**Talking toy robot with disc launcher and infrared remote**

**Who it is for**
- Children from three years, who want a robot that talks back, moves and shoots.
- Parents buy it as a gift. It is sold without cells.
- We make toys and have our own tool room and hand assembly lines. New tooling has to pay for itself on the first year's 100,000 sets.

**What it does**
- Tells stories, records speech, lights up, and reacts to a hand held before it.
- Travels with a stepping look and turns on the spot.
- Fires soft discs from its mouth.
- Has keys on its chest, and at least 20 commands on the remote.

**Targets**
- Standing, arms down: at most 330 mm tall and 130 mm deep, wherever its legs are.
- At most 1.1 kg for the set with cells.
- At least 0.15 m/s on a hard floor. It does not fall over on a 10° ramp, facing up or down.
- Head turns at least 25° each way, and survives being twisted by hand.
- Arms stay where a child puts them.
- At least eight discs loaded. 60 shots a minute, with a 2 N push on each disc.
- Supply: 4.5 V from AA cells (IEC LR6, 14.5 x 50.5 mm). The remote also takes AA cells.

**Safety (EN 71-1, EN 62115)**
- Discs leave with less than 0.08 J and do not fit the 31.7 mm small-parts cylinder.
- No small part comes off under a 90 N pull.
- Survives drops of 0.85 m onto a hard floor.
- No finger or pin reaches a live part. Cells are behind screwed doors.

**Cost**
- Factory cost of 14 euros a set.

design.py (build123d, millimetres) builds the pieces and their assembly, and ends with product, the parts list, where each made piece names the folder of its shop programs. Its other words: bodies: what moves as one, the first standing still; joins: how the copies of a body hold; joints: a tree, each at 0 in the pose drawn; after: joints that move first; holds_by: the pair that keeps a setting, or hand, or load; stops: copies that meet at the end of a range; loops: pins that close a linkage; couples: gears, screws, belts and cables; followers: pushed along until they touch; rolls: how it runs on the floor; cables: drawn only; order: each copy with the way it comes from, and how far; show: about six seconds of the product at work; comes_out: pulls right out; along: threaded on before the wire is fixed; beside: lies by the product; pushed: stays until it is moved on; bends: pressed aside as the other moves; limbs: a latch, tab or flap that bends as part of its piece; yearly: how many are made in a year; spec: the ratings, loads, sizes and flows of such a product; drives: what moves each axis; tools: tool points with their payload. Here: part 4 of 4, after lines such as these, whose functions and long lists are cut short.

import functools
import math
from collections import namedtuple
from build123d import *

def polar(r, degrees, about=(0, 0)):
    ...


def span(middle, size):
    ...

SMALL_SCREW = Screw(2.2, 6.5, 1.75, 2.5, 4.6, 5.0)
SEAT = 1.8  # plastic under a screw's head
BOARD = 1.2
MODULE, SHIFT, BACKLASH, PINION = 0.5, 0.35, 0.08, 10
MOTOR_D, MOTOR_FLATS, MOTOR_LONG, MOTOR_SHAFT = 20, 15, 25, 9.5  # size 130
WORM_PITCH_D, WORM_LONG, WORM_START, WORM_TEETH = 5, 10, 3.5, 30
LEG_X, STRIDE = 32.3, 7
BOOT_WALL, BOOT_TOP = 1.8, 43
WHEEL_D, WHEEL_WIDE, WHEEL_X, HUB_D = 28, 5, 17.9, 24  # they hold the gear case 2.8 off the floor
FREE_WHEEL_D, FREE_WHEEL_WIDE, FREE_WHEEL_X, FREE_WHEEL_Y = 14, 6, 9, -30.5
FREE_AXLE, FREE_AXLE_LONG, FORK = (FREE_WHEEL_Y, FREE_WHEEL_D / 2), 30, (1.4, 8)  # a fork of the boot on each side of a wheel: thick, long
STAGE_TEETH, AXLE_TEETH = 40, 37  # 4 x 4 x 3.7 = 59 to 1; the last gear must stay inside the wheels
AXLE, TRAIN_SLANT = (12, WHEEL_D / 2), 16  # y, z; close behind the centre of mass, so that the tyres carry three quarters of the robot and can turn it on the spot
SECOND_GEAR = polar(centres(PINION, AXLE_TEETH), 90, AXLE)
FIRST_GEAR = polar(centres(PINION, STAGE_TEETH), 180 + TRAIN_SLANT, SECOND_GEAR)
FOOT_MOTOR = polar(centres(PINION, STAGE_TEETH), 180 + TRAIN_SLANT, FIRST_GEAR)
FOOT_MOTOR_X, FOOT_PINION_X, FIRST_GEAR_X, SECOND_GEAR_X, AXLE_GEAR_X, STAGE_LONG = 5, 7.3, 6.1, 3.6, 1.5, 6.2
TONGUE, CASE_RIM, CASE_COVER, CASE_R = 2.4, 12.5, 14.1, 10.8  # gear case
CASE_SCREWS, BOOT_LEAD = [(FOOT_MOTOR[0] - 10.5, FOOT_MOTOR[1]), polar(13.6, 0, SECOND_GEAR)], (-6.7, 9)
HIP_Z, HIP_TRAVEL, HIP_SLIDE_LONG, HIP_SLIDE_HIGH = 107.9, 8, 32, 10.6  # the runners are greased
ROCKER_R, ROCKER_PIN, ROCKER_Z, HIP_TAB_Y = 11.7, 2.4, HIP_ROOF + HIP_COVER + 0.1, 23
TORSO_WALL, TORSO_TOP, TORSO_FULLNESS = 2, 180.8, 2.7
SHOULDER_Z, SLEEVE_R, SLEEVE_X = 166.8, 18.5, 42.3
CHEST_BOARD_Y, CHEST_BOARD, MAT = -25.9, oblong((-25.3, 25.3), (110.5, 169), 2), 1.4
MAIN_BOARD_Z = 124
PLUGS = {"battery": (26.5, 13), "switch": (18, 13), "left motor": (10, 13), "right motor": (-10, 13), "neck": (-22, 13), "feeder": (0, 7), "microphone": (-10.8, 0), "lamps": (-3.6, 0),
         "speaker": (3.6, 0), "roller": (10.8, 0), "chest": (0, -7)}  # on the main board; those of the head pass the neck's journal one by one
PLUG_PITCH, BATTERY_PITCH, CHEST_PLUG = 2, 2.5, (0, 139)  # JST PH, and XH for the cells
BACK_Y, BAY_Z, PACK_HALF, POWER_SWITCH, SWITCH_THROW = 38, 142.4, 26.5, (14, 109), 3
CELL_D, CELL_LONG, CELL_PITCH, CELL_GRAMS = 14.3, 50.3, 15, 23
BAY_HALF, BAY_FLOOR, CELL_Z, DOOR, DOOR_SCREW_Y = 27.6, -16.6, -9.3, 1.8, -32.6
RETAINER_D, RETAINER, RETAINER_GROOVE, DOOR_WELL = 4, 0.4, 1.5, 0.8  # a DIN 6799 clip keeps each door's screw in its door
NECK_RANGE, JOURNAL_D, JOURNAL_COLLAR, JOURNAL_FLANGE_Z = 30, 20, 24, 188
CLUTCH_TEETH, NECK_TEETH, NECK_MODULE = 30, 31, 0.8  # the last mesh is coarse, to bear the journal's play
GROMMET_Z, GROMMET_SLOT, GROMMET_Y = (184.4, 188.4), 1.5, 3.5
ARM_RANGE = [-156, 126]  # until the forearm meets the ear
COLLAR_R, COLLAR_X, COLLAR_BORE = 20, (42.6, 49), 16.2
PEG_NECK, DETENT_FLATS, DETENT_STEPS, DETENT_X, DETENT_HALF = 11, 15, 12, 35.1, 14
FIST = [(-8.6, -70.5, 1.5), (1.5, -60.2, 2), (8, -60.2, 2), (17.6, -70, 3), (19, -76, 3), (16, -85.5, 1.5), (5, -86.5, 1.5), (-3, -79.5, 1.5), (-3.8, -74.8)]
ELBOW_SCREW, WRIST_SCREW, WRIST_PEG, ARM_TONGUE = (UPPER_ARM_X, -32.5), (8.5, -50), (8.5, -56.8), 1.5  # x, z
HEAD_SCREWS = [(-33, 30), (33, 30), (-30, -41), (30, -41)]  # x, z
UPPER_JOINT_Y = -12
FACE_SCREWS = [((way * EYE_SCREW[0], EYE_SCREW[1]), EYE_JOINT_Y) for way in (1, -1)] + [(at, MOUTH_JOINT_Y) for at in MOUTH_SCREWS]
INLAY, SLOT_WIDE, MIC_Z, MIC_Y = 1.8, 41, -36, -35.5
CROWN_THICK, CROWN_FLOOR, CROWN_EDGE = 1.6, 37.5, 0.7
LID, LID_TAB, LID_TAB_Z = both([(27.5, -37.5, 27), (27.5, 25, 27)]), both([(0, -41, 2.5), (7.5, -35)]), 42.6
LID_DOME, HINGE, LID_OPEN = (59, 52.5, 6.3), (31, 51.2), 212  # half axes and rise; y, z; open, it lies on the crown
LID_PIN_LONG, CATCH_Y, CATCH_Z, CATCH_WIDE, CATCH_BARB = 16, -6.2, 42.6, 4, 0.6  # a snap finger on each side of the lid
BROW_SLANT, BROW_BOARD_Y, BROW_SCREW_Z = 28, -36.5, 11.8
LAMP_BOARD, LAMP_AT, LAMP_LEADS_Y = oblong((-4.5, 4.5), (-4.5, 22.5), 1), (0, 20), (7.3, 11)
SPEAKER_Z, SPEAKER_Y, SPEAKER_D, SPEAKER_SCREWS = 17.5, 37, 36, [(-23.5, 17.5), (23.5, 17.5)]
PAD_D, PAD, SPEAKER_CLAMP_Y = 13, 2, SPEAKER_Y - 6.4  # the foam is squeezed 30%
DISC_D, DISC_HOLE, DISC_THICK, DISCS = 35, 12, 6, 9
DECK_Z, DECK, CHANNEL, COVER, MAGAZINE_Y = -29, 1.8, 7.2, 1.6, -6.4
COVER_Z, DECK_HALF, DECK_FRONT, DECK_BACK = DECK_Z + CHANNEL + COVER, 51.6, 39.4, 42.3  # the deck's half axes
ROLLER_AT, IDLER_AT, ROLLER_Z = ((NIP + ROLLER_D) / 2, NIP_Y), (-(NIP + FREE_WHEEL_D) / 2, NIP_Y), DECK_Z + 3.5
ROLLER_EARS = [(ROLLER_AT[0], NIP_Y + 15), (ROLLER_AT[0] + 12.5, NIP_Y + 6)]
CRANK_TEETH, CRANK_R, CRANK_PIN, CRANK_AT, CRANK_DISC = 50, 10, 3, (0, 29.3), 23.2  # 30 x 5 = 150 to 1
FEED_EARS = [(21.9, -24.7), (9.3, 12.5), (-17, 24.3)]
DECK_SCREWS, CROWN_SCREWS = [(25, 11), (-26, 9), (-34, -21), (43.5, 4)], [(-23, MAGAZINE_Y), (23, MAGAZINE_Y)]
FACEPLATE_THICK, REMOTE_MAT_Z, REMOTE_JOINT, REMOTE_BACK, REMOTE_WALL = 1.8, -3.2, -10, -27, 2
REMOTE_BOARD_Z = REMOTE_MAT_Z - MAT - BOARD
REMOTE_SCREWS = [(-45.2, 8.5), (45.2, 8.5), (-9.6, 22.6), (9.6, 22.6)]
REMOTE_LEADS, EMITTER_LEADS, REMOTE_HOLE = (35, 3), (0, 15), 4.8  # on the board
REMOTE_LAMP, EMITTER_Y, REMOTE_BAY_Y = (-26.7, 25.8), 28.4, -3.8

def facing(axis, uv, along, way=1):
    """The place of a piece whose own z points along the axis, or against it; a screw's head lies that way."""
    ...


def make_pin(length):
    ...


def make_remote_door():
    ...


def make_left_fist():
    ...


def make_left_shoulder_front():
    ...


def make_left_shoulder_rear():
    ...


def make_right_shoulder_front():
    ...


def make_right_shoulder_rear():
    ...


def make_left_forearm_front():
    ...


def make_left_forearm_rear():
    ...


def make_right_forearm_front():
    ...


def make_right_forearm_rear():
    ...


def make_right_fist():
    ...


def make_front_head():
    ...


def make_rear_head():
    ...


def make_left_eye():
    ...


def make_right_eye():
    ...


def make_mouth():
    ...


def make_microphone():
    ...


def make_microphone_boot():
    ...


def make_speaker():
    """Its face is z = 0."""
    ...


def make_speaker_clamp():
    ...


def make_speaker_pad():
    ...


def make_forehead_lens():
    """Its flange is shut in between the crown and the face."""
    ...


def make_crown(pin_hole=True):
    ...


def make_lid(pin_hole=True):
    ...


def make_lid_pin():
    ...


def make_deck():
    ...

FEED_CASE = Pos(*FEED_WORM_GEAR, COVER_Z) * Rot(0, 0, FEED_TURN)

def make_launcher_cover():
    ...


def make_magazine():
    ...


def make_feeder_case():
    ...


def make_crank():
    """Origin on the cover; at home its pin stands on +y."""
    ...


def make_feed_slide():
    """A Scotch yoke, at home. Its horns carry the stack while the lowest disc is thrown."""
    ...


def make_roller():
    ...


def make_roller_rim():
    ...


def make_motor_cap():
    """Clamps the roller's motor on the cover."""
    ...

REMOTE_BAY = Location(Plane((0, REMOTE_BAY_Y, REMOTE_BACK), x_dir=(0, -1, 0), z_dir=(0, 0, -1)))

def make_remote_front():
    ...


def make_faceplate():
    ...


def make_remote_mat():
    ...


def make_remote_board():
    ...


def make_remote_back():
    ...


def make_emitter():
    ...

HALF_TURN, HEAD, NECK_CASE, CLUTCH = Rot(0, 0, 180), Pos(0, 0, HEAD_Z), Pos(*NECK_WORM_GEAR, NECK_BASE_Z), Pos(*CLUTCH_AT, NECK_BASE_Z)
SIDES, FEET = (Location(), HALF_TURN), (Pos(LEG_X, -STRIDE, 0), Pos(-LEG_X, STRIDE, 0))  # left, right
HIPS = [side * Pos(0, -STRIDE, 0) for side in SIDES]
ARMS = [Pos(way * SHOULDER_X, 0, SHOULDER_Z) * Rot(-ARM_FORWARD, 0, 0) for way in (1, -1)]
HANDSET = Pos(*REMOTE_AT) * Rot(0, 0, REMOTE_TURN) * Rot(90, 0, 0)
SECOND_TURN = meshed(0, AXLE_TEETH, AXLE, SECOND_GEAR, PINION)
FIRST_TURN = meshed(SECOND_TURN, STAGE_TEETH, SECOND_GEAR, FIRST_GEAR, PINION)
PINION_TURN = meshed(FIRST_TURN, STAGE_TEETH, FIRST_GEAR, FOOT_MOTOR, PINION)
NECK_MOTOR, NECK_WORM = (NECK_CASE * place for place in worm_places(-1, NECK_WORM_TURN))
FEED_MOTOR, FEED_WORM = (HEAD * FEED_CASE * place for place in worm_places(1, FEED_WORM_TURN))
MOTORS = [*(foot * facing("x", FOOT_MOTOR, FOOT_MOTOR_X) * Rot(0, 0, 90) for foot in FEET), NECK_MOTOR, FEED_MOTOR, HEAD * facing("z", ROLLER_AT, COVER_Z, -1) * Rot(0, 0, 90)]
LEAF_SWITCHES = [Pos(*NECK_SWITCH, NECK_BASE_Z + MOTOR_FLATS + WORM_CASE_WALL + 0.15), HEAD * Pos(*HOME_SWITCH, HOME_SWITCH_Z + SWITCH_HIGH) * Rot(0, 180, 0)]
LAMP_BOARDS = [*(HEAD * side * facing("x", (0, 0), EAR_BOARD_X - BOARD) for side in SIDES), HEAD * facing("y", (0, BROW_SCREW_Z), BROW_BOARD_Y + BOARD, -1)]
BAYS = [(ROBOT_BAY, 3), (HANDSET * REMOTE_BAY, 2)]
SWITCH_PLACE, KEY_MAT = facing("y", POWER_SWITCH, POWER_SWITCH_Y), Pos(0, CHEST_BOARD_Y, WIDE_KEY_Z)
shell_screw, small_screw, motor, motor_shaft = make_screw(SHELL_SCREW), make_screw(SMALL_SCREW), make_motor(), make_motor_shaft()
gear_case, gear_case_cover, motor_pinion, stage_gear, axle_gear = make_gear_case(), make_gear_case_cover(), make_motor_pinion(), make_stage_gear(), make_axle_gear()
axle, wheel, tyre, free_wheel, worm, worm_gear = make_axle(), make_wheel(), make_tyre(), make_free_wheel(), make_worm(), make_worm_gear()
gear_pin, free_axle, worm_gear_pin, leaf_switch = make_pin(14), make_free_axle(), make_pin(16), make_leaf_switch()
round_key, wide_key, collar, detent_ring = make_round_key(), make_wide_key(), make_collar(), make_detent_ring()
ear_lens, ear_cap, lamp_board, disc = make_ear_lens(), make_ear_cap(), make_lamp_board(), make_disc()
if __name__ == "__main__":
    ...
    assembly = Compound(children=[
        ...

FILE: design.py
        *[foot * facing("x", at, CASE_COVER) * small_screw for foot in FEET for at in CASE_SCREWS],  # Case screw
        *[foot * facing("x", FOOT_MOTOR, FOOT_PINION_X) * Rot(0, 0, PINION_TURN) * motor_pinion for foot in FEET],  # Motor pinion
        *[foot * facing("x", at, x) * Rot(0, 0, turn) * stage_gear for foot in FEET for at, x, turn in ((FIRST_GEAR, FIRST_GEAR_X, FIRST_TURN), (SECOND_GEAR, SECOND_GEAR_X, SECOND_TURN))],  # Stage gear
        *[foot * facing("x", at, -0.1) * gear_pin for foot in FEET for at in (FIRST_GEAR, SECOND_GEAR)],  # Gear pin
        *[foot * facing("x", AXLE, AXLE_GEAR_X) * axle_gear for foot in FEET],  # Axle gear
        *[foot * facing("x", AXLE, 0) * axle for foot in FEET],  # Axle
        *[foot * facing("x", AXLE, way * WHEEL_X, way) * wheel for foot in FEET for way in (1, -1)],  # Wheel
        *[foot * facing("x", AXLE, way * WHEEL_X, way) * tyre for foot in FEET for way in (1, -1)],  # Tyre
        *[foot * facing("x", FREE_AXLE, 0) * free_axle for foot in FEET],  # Free axle
        *[foot * facing("x", FREE_AXLE, way * FREE_WHEEL_X, way) * free_wheel for foot in FEET for way in (1, -1)],  # Free wheel
        *[side * facing("x", (0, SHOULDER_Z), COLLAR_X[0]) * collar for side in SIDES],  # Collar
        *[side * facing("x", (0, SHOULDER_Z), DETENT_X) * detent_ring for side in SIDES],  # Detent ring
        ARMS[0] * make_left_shoulder_front(),  # Left shoulder front-1
        ARMS[0] * make_left_shoulder_rear(),  # Left shoulder rear-1
        ARMS[0] * make_left_forearm_front(),  # Left forearm front-1
        ARMS[0] * make_left_forearm_rear(),  # Left forearm rear-1
        ARMS[0] * make_left_fist(),  # Left fist-1
        ARMS[1] * make_right_shoulder_front(),  # Right shoulder front-1
        ARMS[1] * make_right_shoulder_rear(),  # Right shoulder rear-1
        ARMS[1] * make_right_forearm_front(),  # Right forearm front-1
        ARMS[1] * make_right_forearm_rear(),  # Right forearm rear-1
        ARMS[1] * make_right_fist(),  # Right fist-1
        *[arm * facing("y", (0, 0), SEAT) * small_screw for arm in ARMS],  # Shoulder screw
        *[arm * facing("y", (way * x, z), ARM_TONGUE + SEAT) * small_screw for arm, way in zip(ARMS, (1, -1)) for x, z in (ELBOW_SCREW, WRIST_SCREW)],  # Forearm screw
        HEAD * make_front_head(),  # Front head-1
        HEAD * make_rear_head(),  # Rear head-1
        *[HEAD * facing("y", at, UPPER_JOINT_Y * (at[1] > 0) + SEAT) * shell_screw for at in HEAD_SCREWS],  # Head screw
        HEAD * make_left_eye(),  # Left eye-1
        HEAD * make_right_eye(),  # Right eye-1
        HEAD * make_mouth(),  # Mouth-1
        *[HEAD * facing("y", at, joint + SEAT) * small_screw for at, joint in FACE_SCREWS],  # Face screw
        HEAD * facing("y", (0, MIC_Z), MIC_Y) * make_microphone_boot(),  # Microphone boot-1
        HEAD * facing("y", (0, MIC_Z), MIC_Y + 1) * make_microphone(),  # Microphone-1
        HEAD * facing("y", (0, SPEAKER_Z), SPEAKER_Y) * make_speaker(),  # Speaker-1
        HEAD * facing("y", (0, SPEAKER_Z), SPEAKER_CLAMP_Y) * make_speaker_pad(),  # Speaker pad-1
        HEAD * facing("y", (0, SPEAKER_Z), SPEAKER_CLAMP_Y, -1) * make_speaker_clamp(),  # Speaker clamp-1

        *[HEAD * facing("y", at, SPEAKER_CLAMP_Y - 2, -1) * small_screw for at in SPEAKER_SCREWS],  # Speaker screw
        *[HEAD * side * ear_lens for side in SIDES],  # Ear lens
        *[HEAD * side * ear_cap for side in SIDES],  # Ear cap
        *[place * lamp_board for place in LAMP_BOARDS],  # Lamp board
        *[place * Rot(180, 0, 0) * small_screw for place in LAMP_BOARDS],  # Lamp screw
        HEAD * Rot(BROW_SLANT, 0, 0) * make_forehead_lens(),  # Forehead lens-1
        HEAD * make_crown(),  # Crown-1
        *[HEAD * Pos(*at, CROWN_FLOOR + 1.6) * small_screw for at in CROWN_SCREWS],  # Crown screw
        HEAD * make_lid(),  # Lid-1
        HEAD * facing("x", HINGE, 0) * make_lid_pin(),  # Lid pin-1
        HEAD * make_deck(),  # Deck-1
        HEAD * make_launcher_cover(),  # Launcher cover-1
        *[HEAD * facing("z", at, DECK_Z - DECK, -1) * small_screw for at in DECK_SCREWS],  # Deck screw
        HEAD * make_magazine(),  # Magazine-1
        *[HEAD * Pos(0, MAGAZINE_Y, DECK_Z + k * DISC_THICK) * disc for k in range(DISCS)],  # Disc
        HEAD * FEED_CASE * make_feeder_case(),  # Feeder case-1
        *[HEAD * FEED_CASE * Pos(*at, SEAT) * small_screw for at in FEED_EARS],  # Feeder screw
        HEAD * Pos(*CRANK_AT, COVER_Z) * make_crank(),  # Crank-1
        HEAD * make_feed_slide(),  # Feed slide-1
        HEAD * facing("z", ROLLER_AT, ROLLER_Z) * make_roller(),  # Roller-1
        HEAD * facing("z", ROLLER_AT, ROLLER_Z) * make_roller_rim(),  # Roller rim-1
        HEAD * make_motor_cap(),  # Motor cap-1
        *[HEAD * Pos(*at, COVER_Z + 3 + SEAT) * small_screw for at in ROLLER_EARS],  # Cap screw
        HEAD * facing("z", IDLER_AT, ROLLER_Z) * free_wheel,  # Idler-1
        HEAD * facing("z", IDLER_AT, DECK_Z - 0.8) * make_pin(10),  # Idler pin-1
        HANDSET * make_remote_front(),  # Remote front-1
        HANDSET * make_faceplate(),  # Faceplate-1
        HANDSET * make_remote_mat(),  # Remote mat-1
        HANDSET * Pos(0, 0, REMOTE_BOARD_Z) * make_remote_board(),  # Remote board-1
        HANDSET * facing("y", (0, REMOTE_JOINT), EMITTER_Y) * make_emitter(),  # Emitter-1
        HANDSET * make_remote_back(),  # Remote back-1
        *[HANDSET * facing("z", at, REMOTE_JOINT - 0.5 - SEAT, -1) * small_screw for at in REMOTE_SCREWS],  # Remote screw
        HANDSET * REMOTE_BAY * make_remote_door(),  # Remote door-1
    ])


# ---- Product
def copies(*pieces, of=1, each=1):
    """The names of the copies in the given one of several like sets."""
    return [f"{piece}-{(of - 1) * each + k + 1}" for piece in pieces for k in range(each)]


def made(material, finish, *names, **more):
    return {name: {"folder": name.lower().replace(" ", "_"), "material": material, "finish": finish, **more} for name in names}


def bought(what, *names, **more):
    return {name: {"bought": what, **more} for name in names}


def put(names, way=None, travel=30, **more):
    return {"put": [names] if isinstance(names, str) else names, **({"from": list(way), "travel": travel} if way else {}), **more}


def aside(name, steps, way=None, travel=30, **more):
    """Builds a group on the bench, then puts it in."""
    return [{"group": name, "steps": steps}, put(f"@{name}", way, travel, **more)]


def spot(place, *at):
    return [round(v, 3) for v in (place * Pos(*at)).position]


def heading(place, *way):
    return [round(b - a, 3) for a, b in zip(spot(place, 0, 0, 0), spot(place, *way))]


def hinge(name, on, place, **more):
    """A body on a hinge of its own name, about the z axis of this place."""
    return {"name": name, "type": "hinge", "on": on, "moves": name, "at": spot(place, 0, 0, 0), "axis": heading(place, 0, 0, 1), **more}


def geared(follows, drive, ratio, *between):
    return {"follows": follows, "drive": drive, "ratio": ratio, "between": list(between)}


LEFT, RIGHT, BACK, FRONT, UP, DOWN = (1, 0, 0), (-1, 0, 0), (0, 1, 0), (0, -1, 0), (0, 0, 1), (0, 0, -1)
HANDS = [(1, "left", 1), (2, "right", -1)]  # the copies' number, the side, its way along x
CATCH_ROOT, CATCH_BEND = 50, 4
CATCHES = {f"{side} catch": CATCH_BEND for _, side, _ in HANDS}
WHITE, BLACK, TEAL, SILVER, NATURAL, BLUE = "#e4e5e7 plastic", "#141416 plastic", "#1496a8 plastic", "#b4b6ba paint", "#f1eee2 plastic", "translucent #1670d0 plastic"


def leg_bodies(k, side):
    return {
        f"{side} leg": copies("Hip slide", "Inner leg half", "Outer leg half", "Left shin panel", "Right shin panel", "Boot", "Instep strap", "Strap screw", "Gear case", "Gear case cover", "Motor", of=k)
        + copies("Slide screw", "Case screw", "Gear pin", of=k, each=2) + copies("Leg screw", of=k, each=3) + copies("Foot screw", of=k, each=4) + [f"{side.title()} {piece}-1" for piece in ("sole", "calf panel", "inner calf panel")],
        f"{side} wheels": copies("Axle", "Axle gear", of=k) + copies("Wheel", "Tyre", of=k, each=2),
        f"{side} second gear": [f"Stage gear-{2 * k}"], f"{side} first gear": [f"Stage gear-{2 * k - 1}"], f"{side} rotor": copies("Motor shaft", "Motor pinion", of=k),
        f"{side} free wheels": copies("Free axle", of=k) + copies("Free wheel", of=k, each=2),
        f"{side} arm": copies(*(f"{side.title()} {piece}" for piece in ("shoulder front", "shoulder rear", "forearm front", "forearm rear", "fist"))) + copies("Collar", "Shoulder screw", of=k) + copies("Forearm screw", of=k, each=2)}


def leg_joints(k, side, way):
    turning = {"wheels": (AXLE, 0), "second gear": (SECOND_GEAR, SECOND_GEAR_X), "first gear": (FIRST_GEAR, FIRST_GEAR_X), "rotor": (FOOT_MOTOR, FOOT_MOTOR_X), "free wheels": (FREE_AXLE, 0)}
    return [{"name": f"{side} leg", "type": "slide", "on": "torso", "moves": f"{side} leg", "at": [way * ROCKER_R, 0, HIP_Z], "axis": FRONT, "range": list(span(-way * STRIDE, 2 * HIP_TRAVEL))},
            *(hinge(f"{side} {name}", f"{side} leg", FEET[k - 1] * facing("x", *at)) for name, at in turning.items()),
            hinge(f"{side} arm", "torso", facing("x", (0, SHOULDER_Z), way * SLEEVE_X, -1), range=ARM_RANGE, holds_by=[f"Detent ring-{k}", f"{side.title()} shoulder front-1"])]


def leg_couples(k, side):
    first, second = copies("Stage gear", of=k, each=2)
    return [geared(f"{side} second gear", f"{side} wheels", -AXLE_TEETH / PINION, second, f"Axle gear-{k}"), geared(f"{side} first gear", f"{side} second gear", -STAGE_TEETH / PINION, first, second),
            geared(f"{side} rotor", f"{side} first gear", -STAGE_TEETH / PINION, f"Motor pinion-{k}", first)]


def leg_joins(k):
    pairs = [(f"Motor pinion-{k}", f"Motor shaft-{k}"), (f"Axle gear-{k}", f"Axle-{k}")]
    for n in (2 * k - 1, 2 * k):
        pairs += [(f"Gear pin-{n}", f"Gear case-{k}"), (f"Wheel-{n}", f"Axle-{k}"), (f"Tyre-{n}", f"Wheel-{n}"), (f"Free wheel-{n}", f"Free axle-{k}")]
    return pairs


def leg_panels(k, side, way):
    """Each panel of a leg, the half that it lies on, and the way that it comes from."""
    shins, calves = ("Left", "Right")[::way], (f"{side.title()} calf panel-1", f"{side.title()} inner calf panel-1")
    return [(panel, f"{half} leg half-{k}", (out, 0, 0)) for shin, calf, half, out in zip(shins, calves, ("Outer", "Inner"), (way, -way)) for panel in (f"{shin} shin panel-{k}", calf)]


def motor_steps(k, *pressed):
    return [put(copies("Motor", "Motor shaft", of=k)), *(put(name, heading(MOTORS[k - 1], 0, 0, 1), 15) for name in pressed)]


def leg_steps(k, side, way):
    inward, outward = (-way, 0, 0), (way, 0, 0)
    drive = [put(f"Gear case-{k}"), put(copies("Gear pin", of=k, each=2), LEFT), *aside(f"{side} motor", motor_steps(k, f"Motor pinion-{k}"), LEFT, 45),
             *aside(f"{side} axle", [put(f"Axle-{k}"), put(f"Axle gear-{k}", LEFT)], LEFT, 45), put(f"Stage gear-{2 * k}", LEFT), put(f"Stage gear-{2 * k - 1}", LEFT),
             put(f"Gear case cover-{k}", LEFT), put(copies("Case screw", of=k, each=2), LEFT)]
    for n, end in ((2 * k - 1, LEFT), (2 * k, RIGHT)):
        drive += aside(f"wheel {n}", [put(f"Wheel-{n}"), put(f"Tyre-{n}", end, 10)], end)
    return [put(f"{side.title()} sole-1"), *aside(f"{side} free wheels", [put(f"Free axle-{k}"), put(f"Free wheel-{2 * k - 1}", LEFT), put(f"Free wheel-{2 * k}", RIGHT)], UP),
            *aside(f"{side} drive", drive, UP), *aside(f"{side} boot", [put(f"Boot-{k}"), put(f"Instep strap-{k}", UP), put(f"Strap screw-{k}", DOWN, 40)], UP, 70), put(copies("Foot screw", of=k, each=4), DOWN),
            *aside(f"{side} thigh", [put(f"Inner leg half-{k}"), put(f"Hip slide-{k}", inward), put(copies("Slide screw", of=k, each=2), outward)], inward, 40),
            put(f"Outer leg half-{k}", outward, 40), put(copies("Leg screw", of=k, each=3), inward, 40),
            *(put(panel, end, 40) for panel, _, end in leg_panels(k, side, way))]


def arm_steps(k, side, way):
    behind, before, name = heading(ARMS[k - 1], *BACK), heading(ARMS[k - 1], *FRONT), side.title()
    return [put(f"{name} shoulder front-1"), put(f"{name} shoulder rear-1", behind), put(f"Shoulder screw-{k}", behind), put(f"{name} forearm front-1", before), put(f"{name} fist-1", behind),
            put(f"{name} forearm rear-1", behind), put(copies("Forearm screw", of=k, each=2), behind), put(f"Collar-{k}", (-way, 0, 0)), put(f"Detent ring-{k}", (-way, 0, 0))]


def ear_steps(k, way):
    return [put(f"Ear cap-{k}"), put(f"Ear lens-{k}", (-way, 0, 0)), put(f"Lamp board-{k}", (-way, 0, 0)), put(f"Lamp screw-{k}", (-way, 0, 0))]


def door_steps(k, door, cells):
    bay = BAYS[k - 1][0]
    out = heading(bay, *UP)
    return [put(cells, out), *aside(f"door {k}", [put(door), put(f"Door screw-{k}", out), put(f"Retainer-{k}", heading(bay, *RIGHT), 10)],
                                    turn={"at": spot(bay, 0, BAY_HALF + 1.2, -DOOR), "axis": heading(bay, *RIGHT), "angle": 6}, path=[heading(bay, 0, -1.55, 0), heading(bay, 0, 0, 20)])]


def contact_steps(contacts, way):
    """Springs are soldered on before the contacts go into their bay."""
    return [step for name in contacts for step in (aside(f"{name.lower()} with spring", [put(name), put(CELL_SPRINGS[name], way)], way) if name in CELL_SPRINGS else [put(name, way)])]


def mat_steps(mat, way):
    """A mat comes out of its mould with the pills in it."""
    return aside(mat.lower(), [put(mat), put(PILLS[mat], way, 10)], way, 50)


PILLS = {"Key mat-1": copies("Pill", each=8), "Remote mat-1": copies("Pill", each=34)[8:]}
CELL_SPRINGS = dict(zip(["Link contact-1", "Link contact-2", "End contact-2", "Link contact-3", "End contact-4"], copies("Cell spring", each=5)))
ROBOT_CONTACTS, REMOTE_CONTACTS = copies("End contact", "Link contact", each=2), ["End contact-3", "End contact-4", "Link contact-3"]
HEAD_COPIES = [*copies("Neck gear", "Neck journal", "Neck pin", "Neck grommet", "Front head", "Rear head", "Left eye", "Right eye", "Mouth", "Microphone boot", "Microphone", "Speaker", "Speaker pad", "Speaker clamp", "Forehead lens", "Crown", "Lid pin",
                       "Deck", "Launcher cover", "Magazine", "Feeder case", "Motor cap"), *copies("Speaker screw", "Ear lens", "Ear cap", "Crown screw", "Cap screw", each=2), *copies("Lamp board", "Lamp screw", "Feeder screw", each=3),
               *copies("Head screw", "Face screw", "Deck screw", each=4), *copies("Worm gear pin", "Leaf switch", "Switch screw", of=2), "Motor-4", "Motor-5"]
HIP_STEPS = [put("Hip frame-1"), *(step for k, side, way in HANDS for step in aside(f"{side} leg", leg_steps(k, side, way), path=[[0, 0, 5], [60 * way, 0, 0]])),
             put("Hip cover-1", UP), put(copies("Hip screw", each=4), UP), put("Rocker-1", UP), put("Rocker washer-1", UP), put("Rocker screw-1", UP)]
LAUNCHER_STEPS = [put("Launcher cover-1"), *(put(name, UP) for name in ("Worm gear pin-2", "Crank-1", "Worm gear-2")), *aside("feeder motor", motor_steps(4, "Worm-2"), UP),
                  put("Feeder case-1", UP), put(copies("Feeder screw", each=3), UP), put(copies("Motor", "Motor shaft", of=5), UP, 40), put("Motor cap-1", UP), put(copies("Cap screw", each=2), UP, 40),
                  *aside("roller", [put("Roller-1"), put("Roller rim-1", UP, 10)], DOWN), *aside("idler", [put("Idler pin-1"), put("Idler-1", UP, 15)], DOWN), put("Feed slide-1", DOWN),
                  *aside("deck", [put("Deck-1"), put("Leaf switch-2", UP), put("Switch screw-2", UP)], DOWN), put(copies("Deck screw", each=4), DOWN), put("Magazine-1", UP, 40)]
HEAD_STEPS = [put("Front head-1"), put(copies("Left eye", "Right eye", "Mouth"), FRONT, 40), put(copies("Face screw", each=4), BACK, 60), *aside("microphone", [put("Microphone boot-1"), put("Microphone-1", BACK, 10)], BACK, 60),
              put("Lamp board-3", BACK, 60), put("Lamp screw-3", BACK, 60), *aside("journal", [put("Neck journal-1"), put("Neck pin-1", LEFT), put("Neck cover-1", DOWN), put("Neck gear-1", DOWN), put("Neck grommet-1", UP)], BACK), *aside("launcher", LAUNCHER_STEPS, BACK, 70),
              *(step for k, side, way in HANDS for step in aside(f"{side} ear", ear_steps(k, way), BACK, 90)),
              *aside("back of the head", [put("Rear head-1"), put("Speaker-1", FRONT, 70), *aside("speaker clamp", [put("Speaker clamp-1"), put("Speaker pad-1", BACK, 10)], FRONT, 70), put(copies("Speaker screw", each=2), FRONT, 70)], BACK, 80), put(copies("Head screw", each=4), BACK, 80),
              *aside("crown", [put("Crown-1"), put("Forehead lens-1", (0, *polar(-1, 90 + BROW_SLANT)), 15)], UP, 40), put(copies("Crown screw", each=2), UP), *(put(name, UP, 90) for name in copies("Disc", each=DISCS)),
              put("Lid-1", UP), put("Lid pin-1", LEFT, 60)]
NECK_STEPS = [put("Neck base-1"), put("Worm gear pin-1", UP), *aside("clutch gear", [put("Clutch shaft-1"), put("Clutch plate-1", DOWN), put("Clutch gear-1", UP)], UP),
              put("Worm gear-1", UP), put("Clutch spring-1", UP), put("Neck pinion-1", UP), *aside("neck motor", motor_steps(3, "Worm-1"), UP), put("Neck case-1", UP), put(copies("Neck screw", each=2), UP), put("Leaf switch-1", UP), put("Switch screw-1", UP)]
BEHIND = heading(HANDSET, *DOWN)
REMOTE_STEPS = [put("Remote front-1"), put("Faceplate-1", heading(HANDSET, *UP)), *mat_steps("Remote mat-1", BEHIND), *(put(name, BEHIND) for name in copies("Remote board", "Emitter")),
                *aside("remote's back", [put("Remote back-1"), *contact_steps(REMOTE_CONTACTS, BEHIND)], BEHIND), put(copies("Remote screw", each=4), BEHIND), *door_steps(2, "Remote door-1", ["Cell-4", "Cell-5"])]


def run(body, place, *spots):
    return [(body, Vector(*spot(place, *at))) for at in spots]


def cable(d, colour, stations):
    """A smooth lead through (body, point) stations."""
    legs = [(b - a).normalized() for (_, a), (_, b) in zip(stations, stations[1:])]
    ways = [(a + b).normalized() for a, b in zip([legs[0], *legs], [*legs, legs[-1]])]
    return {"d": d, "finish": f"{colour} rubber", "through": [[body, [round(v, 2) for v in at], [round(v, 2) for v in way]] for (body, at), way in zip(stations, ways)]}


def pair(colour, starts, stations, ends, detour=()):
    """Two wires that run side by side through the stations, from two terminals to two terminals; the black one may go on by a detour."""
    spots, side, wires = [starts[0][1], *(at for _, at in stations), ends[0][1]], starts[0][1] - starts[1][1], ([], [])
    for (body, at), before, after in zip(stations, spots, spots[2:]):
        way = ((after - at).normalized() + (at - before).normalized()).normalized()
        side = (side - way * side.dot(way)).normalized() * (THIN_WIRE / 2)
        wires[0].append((body, at + side))
        wires[1].append((body, at - side))
    wires[1].extend(detour)
    return [cable(THIN_WIRE, shade, [start, *wire, end]) for shade, start, wire, end in zip((colour, "black"), starts, wires, ends)]


def pins(name, *pitches, height=BOARD):
    """Pins of a plug on the main board, so many pitches off its middle."""
    return run("torso", Pos(*PLUGS[name], MAIN_BOARD_Z), *((k * (BATTERY_PITCH if name == "battery" else PLUG_PITCH), 0, height) for k in pitches))


def plug(name, pin, *spots):
    return pins(name, pin, height=7) + run("torso", Location(), *spots)


def plugged_pair(colour, name, pin, spots, stations, *ends):
    return pair(colour, pins(name, pin - 0.5, pin + 0.5), plug(name, pin, *spots) + stations, *ends)


def motor_tags(body, k, near):
    """The near tag and the far one, and the way between them over the motor's end cap."""
    back = MOTORS[k - 1] * Pos(0, 0, -MOTOR_LONG - 2)
    return run(body, back, (near * 7, 0, 0), (-near * 7, 0, 0)), run(body, back, (near * 4, 0, -0.6), (-near * 3, 0, -0.6))


def lamp_pads(k, row):
    return run("head", LAMP_BOARDS[k - 1], *((x, LAMP_LEADS_Y[row], 0) for x in (-1.8, 1.8)))


def switch_tags(body, k):
    return run(body, LEAF_SWITCHES[k - 1], *((-5.8, y, 1.4) for y in (-1.2, 1.2)))


def leg_pair(k, side, way, *spots):
    thigh = run(f"{side} leg", HIPS[k - 1], (8, 0, HIP_Z), (20, 0, HIP_Z), (LEG_X - 0.5, 0, HIP_Z))
    shin = run(f"{side} leg", FEET[k - 1], (way * 4, 3, 104), (way * 2.5, 7.5, 96), (-1, 9.6, 82), (-3.8, 12, 64), (-4.6, 12.2, 51), (*BOOT_LEAD, BOOT_TOP - 1), (-11, 3.5, 36.5), (-14.5, -6, 35), (-18.3, FOOT_MOTOR[0], 32.3), (-21.1, FOOT_MOTOR[0], 29.2))
    tags, over_cap = motor_tags(f"{side} leg", k, 1)
    return plugged_pair("red", f"{side} motor", 0, spots, run("torso", SIDES[k - 1], (1, 9, 114.4), (3, 6.5, HIP_Z + 0.3)) + thigh + shin, tags, run(f"{side} leg", FEET[k - 1], (-22.1, FOOT_MOTOR[0] + 0.8, 26)) + over_cap)


def through_neck(lane, hole, *spots):
    """Up through the journal, at this place in its bore, and through this hole of the grommet."""
    gripped = [(hole * 1.6 - 4, GROMMET_Y, z) for z in (GROMMET_Z[0] - 3, *GROMMET_Z, GROMMET_Z[1] + 2)]
    return run("torso", Location(), (*lane, 147), (*lane, 158), (*lane, 167)) + run("head", Location(), *gripped) + run("head", HEAD, *spots)


THICK_WIRE, WIRE, THIN_WIRE = 1.3, 1.1, 0.8  # 22, 26 and 28 AWG
CABLES = [
    cable(THICK_WIRE, "red", pins("battery", 0.5) + plug("battery", 0.5, (28.1, 15.2, 135), (28.8, 20.5, 134.6), (29, 22.2, 127.5), (26.8, 20, 123), (22, 18.2, 122.4), (18, 18.3, 120.6), (15.3, 19.1, 117))),
    cable(THICK_WIRE, "black", pins("battery", -0.5) + plug("battery", -0.5, (21.5, 12.5, 139), (10, 16.5, 143), (-6, 17.5, 146), (-12, 18, 153), (-13.5, 18.2, 161), (-15, 19.1, 168))),
    *plugged_pair("grey", "switch", 0, [(20, 15.5, 135), (24.5, 18.3, 135.5), (26.2, 22.5, 131), (26.2, 23.4, 120), (24, 22, 111.5), (19.5, 21, 108.6)], [], run("torso", SWITCH_PLACE, (SWITCH_THROW, 0, -8), (0, 0, -8))),
    *leg_pair(1, "left", 1, (7.7, 14, 135), (3.3, 16, 136), (-0.5, 18.3, 131.5), (1, 17.3, 124), (1.3, 11, 120)),
    *leg_pair(2, "right", -1, (-9, 10.5, 136), (-5.5, 11.5, 139), (-1.5, 14.5, 138), (-2.7, 18.5, 130.5), (-3.4, 16.5, 124), (-4, 10.5, 121), (-5, -0.5, 121), (-2.5, -7.5, 119)),
    *plugged_pair("red", "neck", -1, [(-21, 12, 137), (-14, 11.5, 143), (-12, 11, 150), (-15, 9, 156), (-21, 9.2, 157), (-24.5, 5, 157), (-24, -0.5, 157)], [], *motor_tags("torso", 3, 1)),
    *plugged_pair("yellow", "neck", 1, [(-23, 16, 140), (-26.2, 17, 149), (-26.5, 16, 158), (-26, 14.5, 163)], [], switch_tags("torso", 1)),
    *(cable(THIN_WIRE, "grey", pins("chest", k) + plug("chest", k, (1.8 * k, -9.5, 136.5), (1.5 * k, -15, 140), (1.5 * k, CHEST_BOARD_Y + BOARD, CHEST_PLUG[1] + 1))) for k in (n - 3.5 for n in range(8))),  # one ribbon, drawn core by core
    *plugged_pair("green", "microphone", 0, [(-8.5, 1, 138)], through_neck((-4.4, 2.3), 0, (-4, -1, -41), (-3, -12, -38), (0, -24, -36)), run("head", HEAD, *((x, MIC_Y + 3, MIC_Z) for x in (-0.8, 0.8)))),
    *plugged_pair("red", "feeder", -1, [], through_neck((-2.6, 4.6), 1, (-4.5, 5.4, -40), (-20, 7, -35), (-38, 8.5, -35), (-46.7, 9.2, -31), (-47.5, 8, -19.5), (-52.5, 2.5, -14), (-51, -2.5, -12.7), (-46.5, -4.2, -12.7)), *motor_tags("head", 4, -1)),
    *plugged_pair("blue", "lamps", 0, [], through_neck((-2.3, 2.2), 2, (-5, 2, -38.5), (-20, 10, -33), (-38, 12.5, -34), (-46.3, 12, -31), (-47, 11.5, -19.5), (-44.5, 8, -4.5), (-41.5, 3.5, 2), (-44, 0.8, 5.8)), lamp_pads(2, 0)),
    *plugged_pair("white", "speaker", 0, [], through_neck((0, 2.2), 3, (4, 1, -39), (20, 7, -33), (38, 11.5, -34.8), (46.3, 12, -31), (45.5, 13.5, -15), (32, 25, 0), (17, 30.5, 7)), run("head", HEAD, (8, SPEAKER_Y - 3, 7), (10.5, SPEAKER_Y - 3, 10))),
    *plugged_pair("yellow", "feeder", 1, [], through_neck((0.4, 4.6), 4, (4, 6, -41), (20, 13, -35), (37, 15, -35.2), (44.5, 14, -33.6), (47.2, 14.6, -29), (46.5, 19.5, -25), (44.5, 24.5, -25.2)), switch_tags("head", 2)),
    *plugged_pair("red", "roller", 0, [], through_neck((2.1, 2.3), 5, (6, 3, -41.5), (20, 4, -35.3), (38.5, 7, -35), (46.8, 9, -30.5), (46, 10, -18), (43, 6, -3), (35.5, -5, 6), (29, -12.5, 8)), *motor_tags("head", 5, -1)),
    *pair("blue", lamp_pads(2, 1), run("head", HEAD, (-43, -1.5, 11.5), (-30, -20, 16), (-14, -30, 19), (-4, -31, 19)), lamp_pads(3, 0)),
    *pair("blue", lamp_pads(3, 1), run("head", HEAD, (3, -31, 23), (14, -30, 23), (31, -20, 20), (41, -6, 16), (44, -1, 9.5)), lamp_pads(1, 0)),
    cable(WIRE, "red", run("torso", HANDSET, (25.5, 3.7, -7.9), (31, 4.2, -7.9), (35, 4.8, REMOTE_BOARD_Z))),
    cable(WIRE, "black", run("torso", HANDSET, (25.5, -11.3, -7.9), (31, -7.5, -7.7), (34, -3, -8.3), (35, 1.2, REMOTE_BOARD_Z))),
    *(cable(THIN_WIRE, colour, run("torso", HANDSET, (way * 1.25, EMITTER_Y - 4, REMOTE_JOINT), (way * 1.5, 19, -9.3), (way * 1.8, EMITTER_LEADS[1], REMOTE_BOARD_Z))) for way, colour in ((-1, "red"), (1, "black")))]

product = {
    "name": "Talking toy robot with remote control",
    "yearly": 100000,
    "pieces": {
        **made("ABS", WHITE, "Front torso", "Rear torso", "Battery door", "Front head", "Rear head", "Collar", "Inner leg half", "Outer leg half", "Left sole", "Right sole"),
        **made("ABS", SILVER, "Crown", "Left shoulder front", "Left shoulder rear", "Right shoulder front", "Right shoulder rear", "Left shin panel", "Right shin panel", "Instep strap", "Remote front", "Remote back", "Remote door"),
        **made("ABS", TEAL, "Lid", "Left eye", "Right eye", "Left forearm front", "Left forearm rear", "Right forearm front", "Right forearm rear", "Left calf panel", "Right calf panel", "Left inner calf panel", "Right inner calf panel", "Faceplate"),
        **made("ABS", BLACK, "Mouth", "Ear cap", "Round key", "Wide key", "Baffle", "Left fist", "Right fist", "Boot", "Gear case", "Gear case cover",
               "Neck base", "Neck case", "Neck cover", "Deck", "Launcher cover", "Magazine", "Feeder case", "Motor cap", "Speaker clamp"),
        **made("PA6-GF30", BLACK, "Hip frame", "Hip cover"),
        **made("PC", BLUE, "Forehead lens", "Ear lens", "Belly window"),
        **made("acetal (POM)", NATURAL, "Motor pinion", "Stage gear", "Axle gear", "Wheel", "Free wheel", "Hip slide", "Rocker", "Worm gear", "Clutch plate", "Clutch gear", "Neck pinion", "Neck gear", "Neck journal",
               "Crank", "Feed slide", "Roller"),
        **made("TPE", "black rubber", "Roller rim"),
        **made("acetal (POM)", NATURAL, "Idler", folder="free_wheel"),
        **made("acetal (POM)", NATURAL, "Detent ring", flexible=True),
        **made("rubber NR", "black rubber", "Tyre", "Microphone boot", "Neck grommet"),
        **made("silicone", "light grey rubber", "Key mat"),
        **made("silicone", "black rubber", "Remote mat"),
        **made("foam", "blue foam", "Disc"), **made("foam", "black foam", "Speaker pad"),
        **made("brass C360", "brass", "Worm"),
        **made("cold-heading steel C10C", "steel", "Axle", "Free axle", "Clutch shaft", "Neck pin", "Lid pin"),
        **made("spring steel", "steel", "Clutch spring"), **made("spring steel", "nickel", "Cell spring"),
        **made("steel DC01", "nickel", "End contact", "Link contact", set=True),
        **made("FR4", "green", "Main board", "Chest board", "Lamp board", "Remote board"),
        **bought("TAPPING 2.6x8", "Torso screw", "Head screw", "Leg screw", "Foot screw", "Hip screw", "Frame screw"), **bought("TAPPING 2.2x7", "Switch screw"), **bought("TAPPING 2.2x4.5", "Power screw"),
        **bought("TAPPING 2.2x6.5", *(f"{use} screw" for use in ("Chest", "Neck", "Post", "Lug", "Rocker", "Slide", "Strap", "Case", "Shoulder", "Forearm", "Face", "Speaker", "Lamp", "Crown", "Deck", "Feeder", "Cap", "Remote"))),
        **bought("ISO2338 2x10", "Idler pin"), **bought("ISO2338 2x14", "Gear pin"), **bought("ISO2338 2x16", "Worm gear pin"),
        **bought("captive thread-forming screw 2.2 x 6.5, grooved", "Door screw", finish="zinc steel", material="steel", grams=0.27,
                 threads=[{"male": True, "d": SMALL_SCREW.d, "pitch": -0.99, "from": [0, 0, DOOR_WELL - DOOR - RETAINER - 0.05], "to": [0, 0, -SMALL_SCREW.length]}]),
        **bought("DIN6799 1.5", "Retainer"), **bought("conductive carbon pill 3 x 0.5", "Pill", finish="black rubber", material="silicone", grams=0.004),
        **bought("infrared receiver TSOP38238, 38 kHz, 3.3 V", "Receiver", finish="black plastic", material="epoxy", grams=0.3),
        **bought("ISO7089 M2.5", "Rocker washer"), **bought("CELL AA", "Cell", grams=CELL_GRAMS), **bought("LED 3", "Emitter", finish="clear"),
        **bought("DC motor size 130, 4.5 V 1.5 W, with knurled shaft and suppression capacitor", "Motor", finish="zinc steel", material="steel", grams=16),
        **bought("DC motor size 130, 4.5 V 1.5 W, with knurled shaft and suppression capacitor", "Motor shaft", finish="steel", material="steel", grams=0.8),
        **bought("leaf switch 12 V 0.1 A", "Leaf switch", finish="black plastic", material="PA6", grams=0.3, flexible=True),  # only its bronze blades bend
        **bought("slide switch SS12F15 G7, 50 V 0.5 A", "Power switch", finish="steel", material="steel", grams=0.9),
        **bought("slide switch SS12F15 G7, 50 V 0.5 A", "Power slider", finish="black plastic", material="PA6", grams=0.1),
        **bought("speaker 36 mm 8 ohm 0.5 W", "Speaker", finish="black plastic", material="steel", grams=8),
        **bought("electret microphone 4 x 2, 2 V", "Microphone", finish="aluminium", material="aluminium", grams=0.1)},
    "bodies": {
        "torso": ["Front torso-1"],
        "head": HEAD_COPIES, "lid": ["Lid-1"], "rocker": ["Rocker-1"], "power": ["Power slider-1"], **leg_bodies(1, "left"), **leg_bodies(2, "right"),
        "clutch": copies("Clutch shaft", "Clutch plate", "Clutch gear", "Clutch spring", "Neck pinion"),  # the gear clicks over the plate from 80 mN m at the neck
        "neck worm gear": ["Worm gear-1"], "neck rotor": ["Motor shaft-3", "Worm-1"],
        "crank": ["Crank-1"], "feeder worm gear": ["Worm gear-2"], "feeder rotor": ["Motor shaft-4", "Worm-2"], "feed": ["Feed slide-1"], "disc": ["Disc-1"], "stack": copies("Disc", each=DISCS)[1:],
        "roller": ["Motor shaft-5", "Roller-1", "Roller rim-1"], "idler": ["Idler-1", "Idler pin-1"]},
    "joins": [[*pair, "press"] for pair in [
        *leg_joins(1), *leg_joins(2), ("Worm-1", "Motor shaft-3"), ("Worm-2", "Motor shaft-4"), ("Worm gear pin-1", "Neck base-1"), ("Worm gear pin-2", "Launcher cover-1"), ("Clutch plate-1", "Clutch shaft-1"),
        ("Neck pinion-1", "Clutch shaft-1"), ("Neck gear-1", "Neck journal-1"), ("Roller-1", "Motor shaft-5"), ("Idler-1", "Idler pin-1"), ("Lid pin-1", "Crown-1"),
        ("Microphone boot-1", "Front head-1"), ("Microphone-1", "Microphone boot-1"), ("Neck pin-1", "Neck journal-1"), ("Neck grommet-1", "Neck journal-1")]]  # the tyres are stretched on over a ridge
    + [["Roller rim-1", "Roller-1", "overmould"], ["Receiver-1", "Chest board-1", "solder"]] + [[mat, pill, "overmould"] for mat, pills in PILLS.items() for pill in pills]
    + [[name, shell, "stake"] for contacts, shell in ((ROBOT_CONTACTS, "Rear torso-1"), (REMOTE_CONTACTS, "Remote back-1")) for name in contacts] + [[spring, name, "solder"] for name, spring in CELL_SPRINGS.items()]
    + [[panel, half, "glue"] for hand in HANDS for panel, half, _ in leg_panels(*hand)] + [["Speaker pad-1", "Speaker clamp-1", "glue"]]  # solvent, so that no child pulls a panel off; the pad is self-adhesive
    + [[f"Disc-{k + 1}", f"Disc-{k}", "rests"] for k in range(2, DISCS)],
    "joints": [
        {"name": "neck", "type": "hinge", "on": "torso", "moves": "head", "at": [0, 0, TORSO_TOP], "axis": UP, "range": [-NECK_RANGE, NECK_RANGE]},
        *leg_joints(*HANDS[0]), *leg_joints(*HANDS[1]), hinge("rocker", "torso", Pos(0, 0, ROCKER_Z)),
        hinge("clutch", "torso", CLUTCH), hinge("neck worm gear", "torso", NECK_CASE), hinge("neck rotor", "torso", NECK_MOTOR),
        hinge("crank", "head", HEAD * Pos(*CRANK_AT, COVER_Z)), hinge("feeder worm gear", "head", HEAD * FEED_CASE), hinge("feeder rotor", "head", FEED_MOTOR),
        {"name": "feed", "type": "slide", "on": "head", "moves": "feed", "at": spot(HEAD, *CRANK_AT, DECK_Z), "axis": FRONT, "range": [0, 2 * CRANK_R]},
        {"name": "disc", "type": "slide", "on": "head", "moves": "disc", "at": spot(HEAD, 0, MAGAZINE_Y, DECK_Z), "axis": FRONT, "range": [0, 110], "comes_out": True},  # past the nip it flies free
        {"name": "stack", "type": "slide", "on": "head", "moves": "stack", "at": spot(HEAD, 0, MAGAZINE_Y, DECK_Z + DISC_THICK), "axis": UP, "range": [0, 90], "after": {**CATCHES, "lid": LID_OPEN}, "comes_out": True},
        hinge("roller", "head", MOTORS[4]), hinge("idler", "head", HEAD * Pos(*IDLER_AT, ROLLER_Z)),
        hinge("lid", "head", HEAD * facing("x", HINGE, 0, -1), range=[0, LID_OPEN], after=CATCHES, holds_by=["Lid-1", "Crown-1"]),  # open, it lies back on the crown
        {"name": "power", "type": "slide", "on": "torso", "moves": "power", "at": spot(SWITCH_PLACE, 0, 0, 0), "axis": LEFT, "range": [0, SWITCH_THROW], "holds_by": ["Power switch-1", "Power slider-1"]}],
    "limbs": [{"name": f"{side} catch", "of": "Lid-1", "box": [[way * LID[0][0] - 2, CATCH_Y - 4, CATCH_Z - 3], [way * LID[0][0] + 2, CATCH_Y + 4, CATCH_ROOT]], "at": spot(HEAD, way * (LID[0][0] - 0.7), CATCH_Y, CATCH_ROOT),
               "axis": [0, way, 0], "range": [0, CATCH_BEND]} for _, side, way in HANDS],  # their ramps bend them as the lid is lifted or shut
    "stops": [{"joint": f"{side} leg", "at": end, "between": [f"Hip slide-{k}", "Hip frame-1"]} for k, side, way in HANDS for end in span(-way * STRIDE, 2 * HIP_TRAVEL)]
    + [{"joint": "lid", "at": end, "between": ["Lid-1", "Crown-1"]} for end in (0, LID_OPEN)] + [{"joint": "stack", "at": 0, "between": ["Disc-2", "Disc-1"]}],
    "loops": [*({"between": ["rocker", f"{side} leg"], "type": "slot", "at": [way * ROCKER_R, -way * STRIDE, ROCKER_Z + 1], "axis": UP, "along": [ROCKER_R, -STRIDE, 0]} for _, side, way in HANDS),
              {"between": ["feed", "crank"], "type": "slot", "at": spot(HEAD, CRANK_AT[0], CRANK_AT[1] + CRANK_R, ROLLER_Z), "axis": UP, "along": LEFT}],
    "couples": [*leg_couples(1, "left"), *leg_couples(2, "right"),
                geared("clutch", "neck", -NECK_TEETH / PINION, "Neck pinion-1", "Neck gear-1"), geared("neck worm gear", "clutch", -CLUTCH_TEETH / PINION, "Worm gear-1", "Clutch gear-1"),
                geared("neck rotor", "neck worm gear", -WORM_TEETH, "Worm-1", "Worm gear-1"),
                geared("feeder worm gear", "crank", -CRANK_TEETH / PINION, "Worm gear-2", "Crank-1"), geared("feeder rotor", "feeder worm gear", WORM_TEETH, "Worm-2", "Worm gear-2")],
    "followers": [{"joint": "disc", "between": ["Disc-1", "Feed slide-1"], "pushed": True},  # the slide takes it only to the nip; there the roller throws it at 5 m/s and turns the idler
                  {"joint": "stack", "between": ["Disc-2", "Disc-1"], "toward": -1}],  # loose discs, which sink by one after each shot
    "bends": [[f"Detent ring-{k}", f"{side.title()} shoulder {half}-1"] for k, side, _ in HANDS for half in ("front", "rear")] + [["Leaf switch-1", "Neck gear-1"], ["Leaf switch-2", "Feed slide-1"]],
    "rolls": {"along": FRONT, "wheels": [[f"{side} {axle}", f"{piece}-{2 * k}"] for k, side, _ in HANDS for axle, piece in (("wheels", "Tyre"), ("free wheels", "Free wheel"))]},  # the feet also run in turn, to step, and against each other, to steer
    "drives": [*({"joint": f"{side} wheels", "by": copies("Motor", "Motor shaft", of=k), "rated": 0.035, "peak": 0.15, "speed": 900} for k, side, _ in HANDS),
               {"joint": "neck", "by": copies("Motor", "Motor shaft", of=3), "rated": 0.07, "peak": 0.08, "speed": 180},
               {"joint": "crank", "by": copies("Motor", "Motor shaft", of=4), "rated": 0.06, "peak": 0.2, "speed": 360},
               {"joint": "roller", "by": copies("Motor", "Motor shaft", of=5), "rated": 0.001, "peak": 0.004, "speed": 54000}],
    "tools": [{"on": f"{side.title()} fist-1", "at": spot(ARMS[k - 1], way * FIST[6][0], 0, FIST[6][1]), "payload_kg": 0} for k, side, way in HANDS],  # the fists are shut
    "order": [put("Front torso-1"), put(copies("Round key", each=6) + copies("Wide key", each=2), BACK, 50), put("Belly window-1", BACK, 50), *mat_steps("Key mat-1", BACK),
              *aside("chest board", [put("Chest board-1"), put("Baffle-1", FRONT), put("Receiver-1", FRONT)], BACK, 50), put(copies("Chest screw", each=4), BACK, 50),
              *aside("hips", HIP_STEPS, BACK, 70), put("Frame screw-1", BACK, 50), put("Main board-1", BACK, 50),
              *aside("head", [*HEAD_STEPS, *aside("neck drive", NECK_STEPS, DOWN), put(copies("Post screw", each=2), DOWN)], BACK, 80), put(copies("Lug screw", each=2), BACK, 50),
              *(step for k, side, way in HANDS for step in aside(f"{side} arm", arm_steps(k, side, way), BACK, 110)),
              *aside("back", [put("Rear torso-1"), *contact_steps(ROBOT_CONTACTS, BACK), put(["Power switch-1", "Power slider-1"], FRONT, 50), put(copies("Power screw", each=2), FRONT, 50)], BACK, 80), put(copies("Torso screw", each=6), BACK, 60),
              *door_steps(1, "Battery door-1", copies("Cell", each=3)), *aside("remote", REMOTE_STEPS, UP)],
    "beside": ["Remote back-1"],
    "show": [{"light": True, "seconds": 0.3},
             {"move": {"roll": 30, "left leg": -2 * STRIDE, "neck": NECK_RANGE, "left arm": 90}, "seconds": 1},
             {"move": {"roll": 60, "left leg": 0, "neck": -NECK_RANGE, "left arm": -30, "right arm": 90}, "seconds": 1.2},
             {"move": {"roll": 90, "left leg": -2 * STRIDE, "neck": 0, "left arm": 60, "right arm": 60, **CATCHES}, "seconds": 1},
             {"move": {"roll": 0, "left leg": 0, "lid": LID_OPEN}, "seconds": 1},
             {"move": {"lid": 0, "left arm": 0, "right arm": 0, "roller": 1440}, "seconds": 0.7},
             {"move": {"crank": 180, "roller": 2880, **dict.fromkeys(CATCHES, 0)}, "seconds": 0.5, "steady": True},
             {"move": {"crank": 360, "roller": 4320, "idler": 720, "disc": 110}, "seconds": 0.5, "steady": True}],
    # Supply: three AA cells, 4.5 V, 1.8 A with all at work and 3 A if all five motors start at once, through 22 AWG leads, a JST XH plug (3 A), a resettable fuse and an IRF7404 (6.7 A). The slide switch carries only that MOSFET's gate current, and stops everything.
    # A reversed cell meets the guard ribs, not its contact. A 5.1 V zener diode takes what the wheel motors generate when the robot is pushed.
    # On 4.5 V: the two wheel motors and the neck motor, each on a bridge of four MOSFETs; feeder and roller, each on an AO3400A, and the five lamps on a third; the speaker on a PAM8302A.
    # Each motor (0.3 A running, 1 A stalled) has a pair of its own and a 0.35 A resettable fuse, which opens within seconds of a stall.
    # On 3.3 V, 100 mA, from a regulator behind a diode and 470 uF, which bridge a start of 40 ms: controller, speech flash and infrared receiver.
    # On the controller's pins: centre switch, home switch, microphone, and, through the ribbon, the keys and both gesture emitters.
    # The remote: two AA cells, 3 V, 0.1 A in pulses, through a resettable fuse to its coder and emitter. There are no brakes or encoders.
    "cables": CABLES,
    "spec": {"grams": 866 + 5 * CELL_GRAMS, "size": [None, None, 295], "volts": 4.5,  # the set is sold without its five cells
             "work": [{"drive": "crank", "by": "motor", "out": "feed", "travel": 2 * CRANK_R, "newtons": 2, "rated": 60}]},
}
